**Kick-off: single-row cylindrical roller bearing for the gearbox line**

Our gearbox group needs a heavy-duty radial bearing for its input shafts. We will make about 20,000 a year. Please design the complete bearing.

**Fit**
- 30 mm bore, 72 mm outside and 19 mm width, to ISO 15, with normal-class tolerances to ISO 492. Nothing may stand beyond the side faces.
- Shaft k5, housing H7. Seat fillets are 1 mm. The shaft shoulder is 37 mm in diameter; the housing shoulder has a 65 mm opening.

**Mounting**
- The fitter seats one half of the bearing in the housing and the other on the shaft, then slides the shaft in blind, from the side away from the housing shoulder. With the shaft out, nothing may fall from the housing.

**Loads and motion**
- Static radial rating to ISO 76: at least 40 kN, for stall shocks.
- Dynamic radial rating to ISO 281: 60 kN.
- Thrust up to 1 kN at 1,500 rpm, always toward the housing shoulder.
- The shaft grows with heat by up to 0.5 mm in the other direction. The bearing must let it move.
- Top speed 12,000 rpm, lightly loaded.
- The shaft may tilt by 3 minutes of arc under load.

**Environment**
- -20 to 120 °C. The part on the shaft can run 15 °C hotter than the part in the housing, and the bearing must not lose its running play.
- Gear oil splashes in from both sides. The gearbox has its own seals against dirt.

Processes and suppliers are open. I want a verdict against each of these points, including any that can't be met inside this envelope.

## Design

**What has to come apart, and what must not**

The mounting settles the layout. One ring stays in the housing with the rollers and the other goes in with the shaft, so the rings must separate in one direction and stop in the other. Two ribs on each ring would stop the shaft both ways and prevent mounting. A plain inner ring would float freely but take no thrust. I put two ribs on the outer ring, which hold the rollers lengthwise, and one on the inner ring, on the shaft-shoulder side. Thrust goes from the inner rib through the rollers to the far outer rib, then to the housing shoulder. The other way, the inner raceway slides under the rollers.

**Filling 21 mm between shaft and housing**

Between bore and outside I have 21 mm radially for two rings and a roller. I take rollers 11 mm in diameter and 12 mm long, twelve of them on a 51.5 mm pitch circle. That leaves ring walls of 4.7 mm outside and 5.2 mm inside at the raceways.

The working length is 10.6 mm once the corners are taken off. The static rating is 44 × (1 − 11/51.5) × 12 × 10.6 × 11 = 48.4 kN. The dynamic rating is 1.1 × 88.4 × 10.6^(7/9) × 12^(3/4) × 11^(29/27) = 51.7 kN, short of the 60 kN asked for, so I look for more:

- Thirteen 10 mm rollers give just under 50 kN.
- Eleven 12 mm rollers give about 53 kN, but take another 0.5 mm from each ring wall.
- Thirteen 11 mm rollers give about 55 kN, but the cage bars shrink from 2.1 to 1.1 mm at the waist.
- With no cage, fourteen rollers fit and give 58 kN. That is still short, and they would rub on each other at 12,000 rpm.
- Rollers 13 mm long give about 55 kN. The same cage would then be 18.9 mm long in a 19 mm bearing, and it floats 0.1 mm each way.

None reaches 60 kN, so I keep twelve 11 × 12 rollers and report the shortfall.

At 40 kN the most loaded roller carries about 5 × 40/12 = 16.7 kN. On the inner raceway that is about 3,600 MPa by the line-contact formula, below the 4,000 MPa on which ISO 76 is based. This calls for through-hardened bearing steel: 100Cr6 at about 62 HRC for rings and rollers, tempered so that sizes hold to 150 °C.

**Keeping the edges unloaded**

A plain cylinder would press hardest at its ends, more so with the shaft tilted. Each roller has a 4 mm straight middle, then two tangent arcs that drop its surface by about 0.03 mm where the corner begins, 5.3 mm from the middle. A tilt of 3 minutes lifts or lowers that point by only 5.3 × 0.00087 = 0.005 mm. An undercut 0.65 mm wide at each rib ends the raceway inside the roller's 0.7 mm corner, so the raceway's edge carries nothing.

Roller ends slide on the ribs under thrust. Flat on flat would scrape the oil off, so the rib faces lean back by 0.5 degrees and the rim of each roller end is domed to R50. They meet 50 × 0.0087 = 0.44 mm out from the start of the dome, which is 0.9 mm above the raceway. The outer rib faces reach 1.45 mm, which leaves room for the contact to climb if a roller tilts. At 1 kN the mean shear at the root of the inner rib, the smaller one, is 1,000/(π × 40.1 × 3.5) = 2.3 MPa. Heat at the sliding contact will set the limit, not strength.

**Play that survives the press fit**

A k5 shaft in a normal-class bore gives up to 0.021 mm of interference, which swells the inner raceway by 0.021 × 30/40.5 = 0.016 mm. Running 15 °C hotter takes up to 0.011 mm more. The normal class of play starts at 0.020 mm and could end in preload. Class C3, 0.035 to 0.060 mm, leaves at least 0.008 mm. The raceways are therefore 62.51 and 40.46 mm, and the rollers are sorted into groups 0.002 mm wide.

**A cage that closes after the rollers are in**

The cage spaces the rollers and stops them falling inward. Moulded polyamide would age in hot gear oil, and pressed steel needs its own set of tools. I choose machined brass, CW617N, which cuts freely and runs well against steel.

The pockets are round, 11.2 mm in diameter, and wrap each roller on both sides of the pitch circle. Their inner mouths are 9.3 mm wide, so an 11 mm roller can't drop through. The rollers also centre the cage. It clears the outer ribs by 0.9 mm and the inner rib by 0.6 mm, against a float of about 0.2 mm.

The outer mouths are 10 mm wide, so no roller enters radially either. The cage has to be a comb that slides in endways between the rollers, closed by a cover. Loose rivets would need holes in bars only 2.1 mm wide at the waist: a 1.5 mm hole would leave 0.3 mm a side. Instead each bar runs on through the cover as a tenon, and its tip is upset hot into a head. Each head bears on about 2 mm² of the cover. At 150 MPa the twelve hold 12 × 2 × 150 = 3.6 kN, while a 100 g shock on the whole 56 g cage is 55 N.

**Making 20,000 a year**

The rings are turned from soft-annealed tube, hardened, then ground on seats, faces, raceways and ribs. The undercuts give the wheel somewhere to run out. The corners at the seats stay as turned. Each is an R1 between two shallow cones that run out in the ground surfaces, so the corner still measures at least 1.1 mm along the face when grinding takes 0.05 mm more off the face than planned.

At 240,000 a year the rollers are worth a heading die: wire is cropped and headed, then tumbled, hardened and ground to the full profile. The comb is turned from thick tube, and its pockets and tenons are milled from the open end in one holding, which keeps them true to each other. The cover is turned from tube, with milled holes. Nothing is bought complete; tube and wire come in as stock.

**Order of assembly**

1. Wash the pieces and match rings and rollers for play.
2. Lay the outer ring flat and push each roller outward between the ribs, where a fixture holds it upright and in place.
3. Slide the comb in from below, its bars between the rollers.
4. Press the cover onto the shoulders of the bars, then heat and upset the tenons one at a time. Check that every roller turns.
5. Slide the inner ring in from below. A cone 3 mm long and 0.5 mm deep lifts the rollers, which sag by up to 0.4 mm: about 0.2 mm in their pockets and 0.2 mm with the cage. The fitter relies on the same cone when the shaft goes in blind.
6. Measure play and run-out, then oil and pack.

**Check against the brief**

- **Envelope and seats:** met. The rings are 18.98 to 19.00 mm wide; the bore is held to 0/−0.010 mm and the outside to 0/−0.013 mm, the normal-class limits. The shaft and housing shoulders each bear on a band 2.2 mm wide, from 32.6 to 37 mm and from 65 to 69.4 mm in diameter. The cage stays 0.4 mm inside one face and 0.7 mm inside the other, less 0.12 mm of float. The corners clear 1 mm fillets. This holds with the two rings level. In service the inner ring follows the shaft: it stands out by about 0.04 mm under thrust, and by up to 0.5 mm on the other side when the shaft draws back with heat.
- **Separate mounting, nothing loose:** met for the rollers and the cage. The ribs hold the rollers, and the rollers hold the closed cage. Not met for the outer ring itself: it is a sliding fit in an H7 bore and can slip out, so the housing must lie open side up, or retain the ring, until the shaft is in. This stays open until the gearbox group says which it can do.
- **Static rating, 40 kN:** met, 48.4 kN.
- **Dynamic rating, 60 kN:** missed, 51.7 kN. Better steel and finish may earn more, but only a life test can show it. Reaching it by design takes rollers 15 mm long, which give 51.7 × (13.6/10.6)^(7/9) = 63 kN, in the next ISO 15 width, 27 mm. Before release the gearbox group must choose between those 8 mm more and the lower rating. The model still has the 12 mm rollers and the 19 mm width.
- **Thrust, 1 kN:** met for strength; rib temperature at 1,500 rpm is to be tested.
- **Shaft growth, 0.5 mm:** met. The inner ring moves nearly 1.2 mm before the rollers lose any contact length.
- **12,000 rpm:** to be tested. The cage turns at 0.393 of shaft speed, 14 m/s at its rim, which gives a hoop stress of only about 7 MPa beside the cover's holes, with the cover's share of the bars' pull. Heat will decide, and so will skidding, as a light load may not keep the rollers turning. The gearbox group has yet to name that load, which I must then check against the least the bearing needs.
- **Tilt, 3 minutes:** the crown allows for it; to be tested under load.
- **Temperature and running play:** met in a steel or iron housing, with 0.008 mm left in the worst case. A light-alloy housing could grip the outer ring in the cold and needs its own sum.
- **Splashed oil:** it can enter on both sides of the cage, through gaps of 0.9 mm at the outer ribs and 0.6 mm at the inner rib. Whether enough gets through at 12,000 rpm isn't shown; the speed test has to include splash feed.
- **20,000 a year:** the processes suit it; not costed. The close bands on raceways and rollers will cost money, and C3 play needs them. Milling the cover's holes is slower than piercing them.

The weak spot I would look at first is the riveting. Its strength rests on the sum above, so a cover should be pulled off a first sample.

design.py (build123d, millimetres) builds the pieces and their assembly, and ends with product, the parts list, where each made piece names the folder of its shop programs. Its other words: bodies: what moves as one, the first standing still; joins: how the copies of a body hold; joints: a tree, each at 0 in the pose drawn; lifted: off the floor for this move; stops: copies that meet at the end of a range; couples: gears, screws, belts and cables; order: each copy with the way it comes from, and how far; show: about six seconds of the product at work; set: formed after fitting; comes_out: pulls right out; planet: wheels on a carrier; part_of: the larger machine; yearly: how many are made in a year; spec: the ratings, loads, sizes and flows of such a product; tolerances: datums, sizes and fits that matter, by piece.

FILE: design.py
"""Single-row cylindrical roller bearing NJ306 with a riveted two-piece brass cage."""
import math

from build123d import *


# Envelope to ISO 15: the bore takes a 30 k5 shaft, the outside an H7 housing
BORE = 30
OUTSIDE = 72
WIDTH_BAND = 0.01  # each way: ISO 492 allows 0.02 of variation, and no ring over its nominal width
WIDTH = 19 - WIDTH_BAND
MIDDLE = WIDTH / 2
CORNER_R = 1  # between two cones, which run out in the ground seat and face beyond the 1.1 corner of ISO 582
CORNER_DROP = 0.35  # under the seat, where the cones meet
CORNER_RISE = 0.25  # under the face, where the cones meet
CORNER_LENGTH = 2.2  # along the seat
CORNER_REACH = 1.3  # along the face

# Rollers
ROLLERS = 12
STEP = 360 / ROLLERS
FIRST_ROLLER = 6  # degrees from +x
ROLLER_D = 11
ROLLER_LENGTH = 12
ROLLER_CORNER = 0.7
STRAIGHT = 4  # the cylindrical middle
# Two tangent arcs crown each end, 0.03 deep where the corner begins: at the static rating the contact ends short of it
CROWN_LENGTH = 2.5  # of the first arc
CROWN_DROPS = (0.01, 0.065)  # at the end of each arc
END_R = 50  # the rim of each end face is domed, so that it draws oil in against the rib
CONTACT = 0.9  # height over the raceway at which dome and rib touch; thrust lifts it to 1.2

# Raceways and ribs
RADIAL_PLAY = 0.05  # class C3 of ISO 5753
END_PLAY = 0.04  # of a roller between the outer ribs
OUTER_RACE = 62.51  # leaves no less than the 40.5 of ISO 246 under the rollers
INNER_RACE = OUTER_RACE - 2 * ROLLER_D - RADIAL_PLAY
PITCH_D = (OUTER_RACE + INNER_RACE) / 2
RIB_LEAN = math.radians(0.5)  # the rib faces lean back further than a roller can tilt
RIB = (WIDTH - ROLLER_LENGTH - END_PLAY) / 2 + CONTACT * RIB_LEAN  # width at the raceway
OUTER_RIB_D = 59.2
INNER_RIB_D = 45  # underneath
RIB_CHAMFER = 0.5
RIB_EDGE = 0.2  # broken where the roller ends slide
UNDERCUT_WIDTH = 0.65  # ends inside the roller's corner, so that the raceway's edge carries nothing
UNDERCUT_DEPTH = 0.2  # into the raceway only; the rib's face is ground on round the root
OUTER_ROOT_R = 0.2
INNER_ROOT_R = 0.35
LEAD_LENGTH = 3  # cone that leads the inner ring in under the rollers
LEAD_DROP = 0.5
LEAD_R = 0.4

# Cage: it rides on the rollers, clear of both rings
CAGE_OD = 57.4
CAGE_ID = 46.2
COVER = 1.6  # thickness
SIDE_RING = 3  # underneath
CAGE_CHAMFER = 0.3
POCKET_PLAY = 0.2
POCKET_D = ROLLER_D + POCKET_PLAY
POCKET_LENGTH = ROLLER_LENGTH + POCKET_PLAY
SHOULDER = SIDE_RING + POCKET_LENGTH
CAGE_Z = MIDDLE - POCKET_LENGTH / 2 - SIDE_RING

# Rivets: each bar runs on through the cover as a tenon, with the pocket walls for its flanks.
# Its tip is heated electrically and upset in a die, so that it fills its hole and spreads over the cover on both flanks.
# Each head bears on 2 mm2 of the cover; the twelve hold it with over 3 kN.
RIVET_CIRCLE = (CAGE_OD + CAGE_ID) / 2
RIVET_PLACES = PolarLocations(RIVET_CIRCLE / 2, ROLLERS, STEP / 2).locations
TENON_LENGTH = 3.4  # radial; the cover seats on a shoulder at each end
TENON_CORNER = 0.75
TENON_PLAY = 0.05  # all round in its hole, until it is upset
HEAD_LENGTH = TENON_LENGTH + 2 * TENON_PLAY
HEAD_WIDTHS = (2.8, 3.2)  # at the foot of its inner and outer end
HEAD_HEIGHT = 1.1
HEAD_SLOPE = 30  # of its inner and outer end
HEAD_DRAFT = 6  # of its flanks, so that the die lifts off
HEAD_CORNER = 0.4
HEAD_EDGE = 0.2


def corners_at(sketch, *points):
    return [sketch.vertices().sort_by_distance(point)[0] for point in points]


def tenon_section(play):
    """The middle of a bar, larger all round by the play; +x points away from the bearing's axis."""
    with BuildSketch() as section:
        Rectangle(TENON_LENGTH + 2 * play, POCKET_D / 2)
        with Locations((-RIVET_CIRCLE / 2, 0)), PolarLocations(PITCH_D / 2, 2, -STEP / 2, 2 * STEP):
            Circle(POCKET_D / 2 - play, mode=Mode.SUBTRACT)
        fillet(section.vertices(), TENON_CORNER + play)
    return section.sketch


def rib_face(height):
    """Level of a lower rib's face at this height over its raceway."""
    return RIB - height * RIB_LEAN


def rib_side(race, rib):
    """A lower rib, from its top over the broken edge and down the face to the root of the undercut."""
    height, way = abs(rib - race), math.copysign(1, rib - race)
    return [(rib, RIB - RIB_EDGE), (rib - way * RIB_EDGE, rib_face(height - RIB_EDGE)),
            (race - way * UNDERCUT_DEPTH, rib_face(-UNDERCUT_DEPTH))]


def make_outer_ring():
    """Raceway between two ribs; both sides are alike."""
    out, rib, race = OUTSIDE / 2, OUTER_RIB_D / 2, OUTER_RACE / 2
    corner, side = (out - CORNER_DROP, CORNER_RISE), rib_side(race, rib)
    with BuildPart() as ring:
        with BuildSketch(Plane.XZ) as section:
            Polygon((rib + RIB_CHAMFER, 0), (out - CORNER_REACH, 0), corner, (out, CORNER_LENGTH), (out, MIDDLE), (race, MIDDLE),
                    (race, RIB + UNDERCUT_WIDTH), (race + UNDERCUT_DEPTH, RIB + UNDERCUT_WIDTH), *reversed(side),
                    (rib, RIB_CHAMFER), align=None)
            fillet(corners_at(section, corner), CORNER_R)
            fillet(corners_at(section, side[-1]), OUTER_ROOT_R)
            mirror(about=Plane.ZX.offset(MIDDLE))
        revolve(axis=Axis.Z)
    return ring.part


def make_inner_ring():
    """One rib below, which takes the thrust; the lead-in cone above."""
    bore, rib, race = BORE / 2, INNER_RIB_D / 2, INNER_RACE / 2
    lower, upper = (bore + CORNER_DROP, CORNER_RISE), (bore + CORNER_DROP, WIDTH - CORNER_RISE)
    side, nose = rib_side(race, rib), (race - LEAD_DROP, WIDTH)
    with BuildPart() as ring:
        with BuildSketch(Plane.XZ) as section:
            Polygon(lower, (bore + CORNER_REACH, 0), (rib - RIB_CHAMFER, 0), (rib, RIB_CHAMFER), *side,
                    (race - UNDERCUT_DEPTH, RIB + UNDERCUT_WIDTH - UNDERCUT_DEPTH), (race, RIB + UNDERCUT_WIDTH),
                    (race, WIDTH - LEAD_LENGTH), nose, (bore + CORNER_REACH, WIDTH), upper,
                    (bore, WIDTH - CORNER_LENGTH), (bore, CORNER_LENGTH), align=None)
            fillet(corners_at(section, lower, upper), CORNER_R)
            fillet(corners_at(section, side[-1]), INNER_ROOT_R)
            fillet(corners_at(section, nose), LEAD_R)
        revolve(axis=Axis.Z)
    return ring.part


def roller_section():
    """Straight middle, crown, corner, domed rim and flat end; both ends are alike."""
    radius, half = ROLLER_D / 2, ROLLER_LENGTH / 2
    flat, edge = radius - CONTACT - END_R * RIB_LEAN, radius - CROWN_DROPS[1]
    corner = (edge, half - (edge - flat) ** 2 / (2 * END_R))
    with BuildSketch() as section:
        with BuildLine():
            middle = Polyline((flat, half), (0, half), (0, 0), (radius, 0), (radius, STRAIGHT / 2))
            crown = TangentArc(middle @ 1, (radius - CROWN_DROPS[0], STRAIGHT / 2 + CROWN_LENGTH), tangent=(0, 1))
            TangentArc(crown @ 1, corner, tangent=crown % 1)
            TangentArc(middle @ 0, corner, tangent=(1, 0))
        make_face()
        fillet(corners_at(section, corner), ROLLER_CORNER)
        mirror(about=Plane.XZ)
    return section.sketch


def make_roller():
    with BuildPart() as roller:
        with BuildSketch(Plane.XZ):
            add(roller_section())
        revolve(axis=Axis.Z)
    return roller.part


def comb_body():
    """The side ring with its bars. The pockets' mouths are narrower than a roller, so that none falls out."""
    with BuildPart() as body:
        with BuildSketch():
            Circle(CAGE_OD / 2)
            Circle(CAGE_ID / 2, mode=Mode.SUBTRACT)
        extrude(amount=SHOULDER)
        chamfer(body.edges().group_by(Axis.Z)[0], CAGE_CHAMFER)
        with BuildSketch(Plane.XY.offset(SIDE_RING)):
            with PolarLocations(PITCH_D / 2, ROLLERS):
                Circle(POCKET_D / 2)
        extrude(amount=POCKET_LENGTH, mode=Mode.SUBTRACT)
    return body.part


def rivet():
    """One tenon through the cover, with its head as upset."""
    end, inner, outer = HEAD_LENGTH / 2, HEAD_WIDTHS[0] / 2, HEAD_WIDTHS[1] / 2
    foot = Plane.XY.offset(COVER)
    with BuildPart() as tenon:
        with BuildSketch(foot):
            Polygon((-end, -inner), (end, -outer), (end, outer), (-end, inner), align=None)
        extrude(amount=HEAD_HEIGHT)
        draft(tenon.faces().filter_by(Axis.X), foot, HEAD_SLOPE)
        across = tenon.faces().sort_by(Axis.Y)
        draft([across[0], across[-1]], foot, HEAD_DRAFT)
        fillet(tenon.edges().group_by(Axis.Z)[1], HEAD_CORNER)
        fillet(tenon.edges().group_by(Axis.Z)[-1], HEAD_EDGE)
        extrude(tenon_section(TENON_PLAY), amount=COVER)
    return tenon.part


def make_cage_comb():
    with BuildPart() as comb:
        add(comb_body())
        with Locations((0, 0, SHOULDER)), Locations(*RIVET_PLACES):
            add(rivet())
    return comb.part


def make_cage_cover():
    with BuildPart() as cover:
        with BuildSketch():
            Circle(CAGE_OD / 2)
            Circle(CAGE_ID / 2, mode=Mode.SUBTRACT)
            with Locations(*RIVET_PLACES):
                add(tenon_section(TENON_PLAY), mode=Mode.SUBTRACT)
        extrude(amount=COVER)
    return cover.part


ROLLER_PLACES = [Pos(0, 0, MIDDLE) * place for place in PolarLocations(PITCH_D / 2, ROLLERS, FIRST_ROLLER)]

if __name__ == "__main__":
    roller = make_roller()
    assembly = Compound(children=[
        Location() * make_outer_ring(),  # Outer ring-1
        Location() * make_inner_ring(),  # Inner ring-1
        *[place * roller for place in ROLLER_PLACES],  # Roller
        Location((0, 0, CAGE_Z), FIRST_ROLLER) * make_cage_comb(),  # Cage comb-1
        Location((0, 0, CAGE_Z + SHOULDER), FIRST_ROLLER) * make_cage_cover(),  # Cage cover-1
    ])

UP, DOWN, CENTRE = [0, 0, 1], [0, 0, -1], [0, 0, MIDDLE]
SPOTS = {n: place.position for n, place in enumerate(ROLLER_PLACES, 1)}
TENON_ENDS = [place * Pos(HEAD_LENGTH / 2, 0, COVER / 2) for place in RIVET_PLACES]

product = {
    "name": "Cylindrical roller bearing NJ306",
    "yearly": 20000,
    "part_of": "gearbox",
    "pieces": {
        "Outer ring": {"folder": "outer_ring", "material": "bearing steel 100Cr6", "finish": "steel"},
        "Inner ring": {"folder": "inner_ring", "material": "bearing steel 100Cr6", "finish": "steel"},
        "Roller": {"folder": "roller", "material": "bearing steel 100Cr6", "finish": "steel"},
        "Cage comb": {"folder": "cage_comb", "material": "brass CW617N", "finish": "brass", "set": True},
        "Cage cover": {"folder": "cage_cover", "material": "brass CW617N", "finish": "brass"},
    },
    "bodies": {
        "outer ring": ["Outer ring-1"],
        "inner ring": ["Inner ring-1"],
        "cage": ["Cage comb-1", "Cage cover-1"],
        **{f"roller {n}": [f"Roller-{n}"] for n in SPOTS},
    },
    "joins": [["Cage comb-1", "Cage cover-1", "stake"]],
    "joints": [
        # The inner ring floats 1.2 with the rollers in full contact; the rest of its slide is for mounting
        {"name": "shaft", "type": "turn-slide", "on": "outer ring", "moves": "inner ring", "at": CENTRE, "axis": UP,
         "range": [-WIDTH, 0], "comes_out": True, "lifted": True},
        # Neither hinge has a pin: the cage rides on the rollers, and each roller runs free in its pocket
        {"name": "cage", "type": "hinge", "on": "outer ring", "moves": "cage", "at": CENTRE, "axis": UP},
        *[{"name": f"roller {n}", "type": "hinge", "on": "cage", "moves": f"roller {n}", "at": spot, "axis": UP}
          for n, spot in SPOTS.items()],
    ],
    # The inner rib bears on all the rollers, and they on the upper outer rib, once the end play is taken up
    "stops": [{"joint": "shaft.slide", "at": 0, "between": ["Inner ring-1", "Roller-1"]}],
    # The bearing's load presses the rollers onto the raceways, and all that carry it drive the cage
    "couples": [
        {"follows": "cage", "drive": "shaft.turn", "between": ["Roller-1", "Inner ring-1"], "friction": True,
         "planet": True, "ratio": INNER_RACE / (INNER_RACE + OUTER_RACE)},
        *[{"follows": f"roller {n}", "drive": "cage", "between": [f"Roller-{n}", "Outer ring-1"], "friction": True,
           "planet": True, "ratio": -OUTER_RACE / ROLLER_D} for n in SPOTS],
    ],
    "order": [
        {"put": ["Outer ring-1"]},
        *[{"put": [f"Roller-{n}"], "path": [[-spot.X / 2, -spot.Y / 2, 0], [0, 0, WIDTH]]} for n, spot in SPOTS.items()],
        {"put": ["Cage comb-1"], "from": DOWN, "travel": WIDTH + 2},
        {"put": ["Cage cover-1"], "from": UP, "travel": WIDTH / 2},  # the tenons are upset after this step
        {"put": ["Inner ring-1"], "from": DOWN, "travel": WIDTH + 2},
    ],
    "show": [{"move": {"shaft.turn": 720}, "seconds": 6, "steady": True}],
    "spec": {
        "size": [OUTSIDE, OUTSIDE, WIDTH], "grams": 411, "rpm": 16000, "celsius": [-30, 150],
        # Static rating to ISO 76; the shaft spreads it over half the bore and the housing bears it
        "loads": [{"on": "Inner ring-1", "newtons": 48000, "way": [1, 0, 0], "at": [BORE / 2, 0, MIDDLE]}],
    },
    # Seats, widths and run-out to ISO 492, normal class; datum A is the face that meets the housing's or the shaft's shoulder.
    # Rollers are sorted into groups 0.002 wide; an outer ring takes all twelve from one that leaves 40.5 to 40.515 under them.
    # Any inner ring then has 0.035 to 0.06 of radial play.
    # The rib faces are cones, gauged at CONTACT: outer ones within 0.005, the inner within 0.02; lean within 0.1 degree, Ra 0.2.
    "tolerances": {
        "Outer ring": {"datums": [[(OUTSIDE + OUTER_RIB_D) / 4, 0, 0], [OUTSIDE / 2, 0, MIDDLE]], "features": [
            {"at": [OUTSIDE / 2, 0, MIDDLE], "size": [-0.013, 0], "ra": 0.4},
            {"at": [OUTER_RACE / 2, 0, MIDDLE], "size": [-0.006, 0.002], "position": 0.02, "ra": 0.2},
            {"at": [(OUTSIDE + OUTER_RIB_D) / 4, 0, WIDTH], "place": WIDTH_BAND}]},
        "Inner ring": {"datums": [[(BORE + INNER_RIB_D) / 4, 0, 0], [BORE / 2, 0, MIDDLE]], "features": [
            {"at": [BORE / 2, 0, MIDDLE], "size": [-0.01, 0], "ra": 0.4},
            {"at": [INNER_RACE / 2, 0, MIDDLE], "size": [-0.004, 0.005], "position": 0.01, "ra": 0.2},
            {"at": [(BORE + INNER_RACE) / 4, 0, WIDTH], "place": WIDTH_BAND}]},
        "Roller": {"datums": [[0, 0, -ROLLER_LENGTH / 2]], "features": [
            {"at": [ROLLER_D / 2, 0, 0], "size": [-0.002, 0.002], "ra": 0.1},
            *({"at": [0, 0, z], "place": 0.005, "ra": 0.2} for z in (-ROLLER_LENGTH / 2, ROLLER_LENGTH / 2))]},
        # A roller keeps 0.13 to 0.27 of play in its pocket, across and along; the tenons are gauged before they are upset
        "Cage comb": {"datums": [[RIVET_CIRCLE / 2, 0, 0], [CAGE_OD / 2, 0, SIDE_RING / 2]], "features": [
            *({"at": (place * Pos(0, 0, MIDDLE)).position, "d": POCKET_D, "size": [-0.02, 0.02], "position": 0.04}
              for place in PolarLocations(PITCH_D / 2, ROLLERS)),
            {"at": [PITCH_D / 2, 0, SIDE_RING], "place": 0.03},
            {"at": (RIVET_PLACES[0] * Pos((HEAD_LENGTH + CAGE_OD - RIVET_CIRCLE) / 4, 0, SHOULDER)).position, "place": 0.03},
            *({"at": (Pos(0, 0, SHOULDER) * end).position, "place": 0.025} for end in TENON_ENDS)]},
        "Cage cover": {"datums": [[RIVET_CIRCLE / 2, 0, 0], [CAGE_OD / 2, 0, COVER / 2]],
                       "features": [{"at": end.position, "place": 0.025} for end in TENON_ENDS]},
    },
}
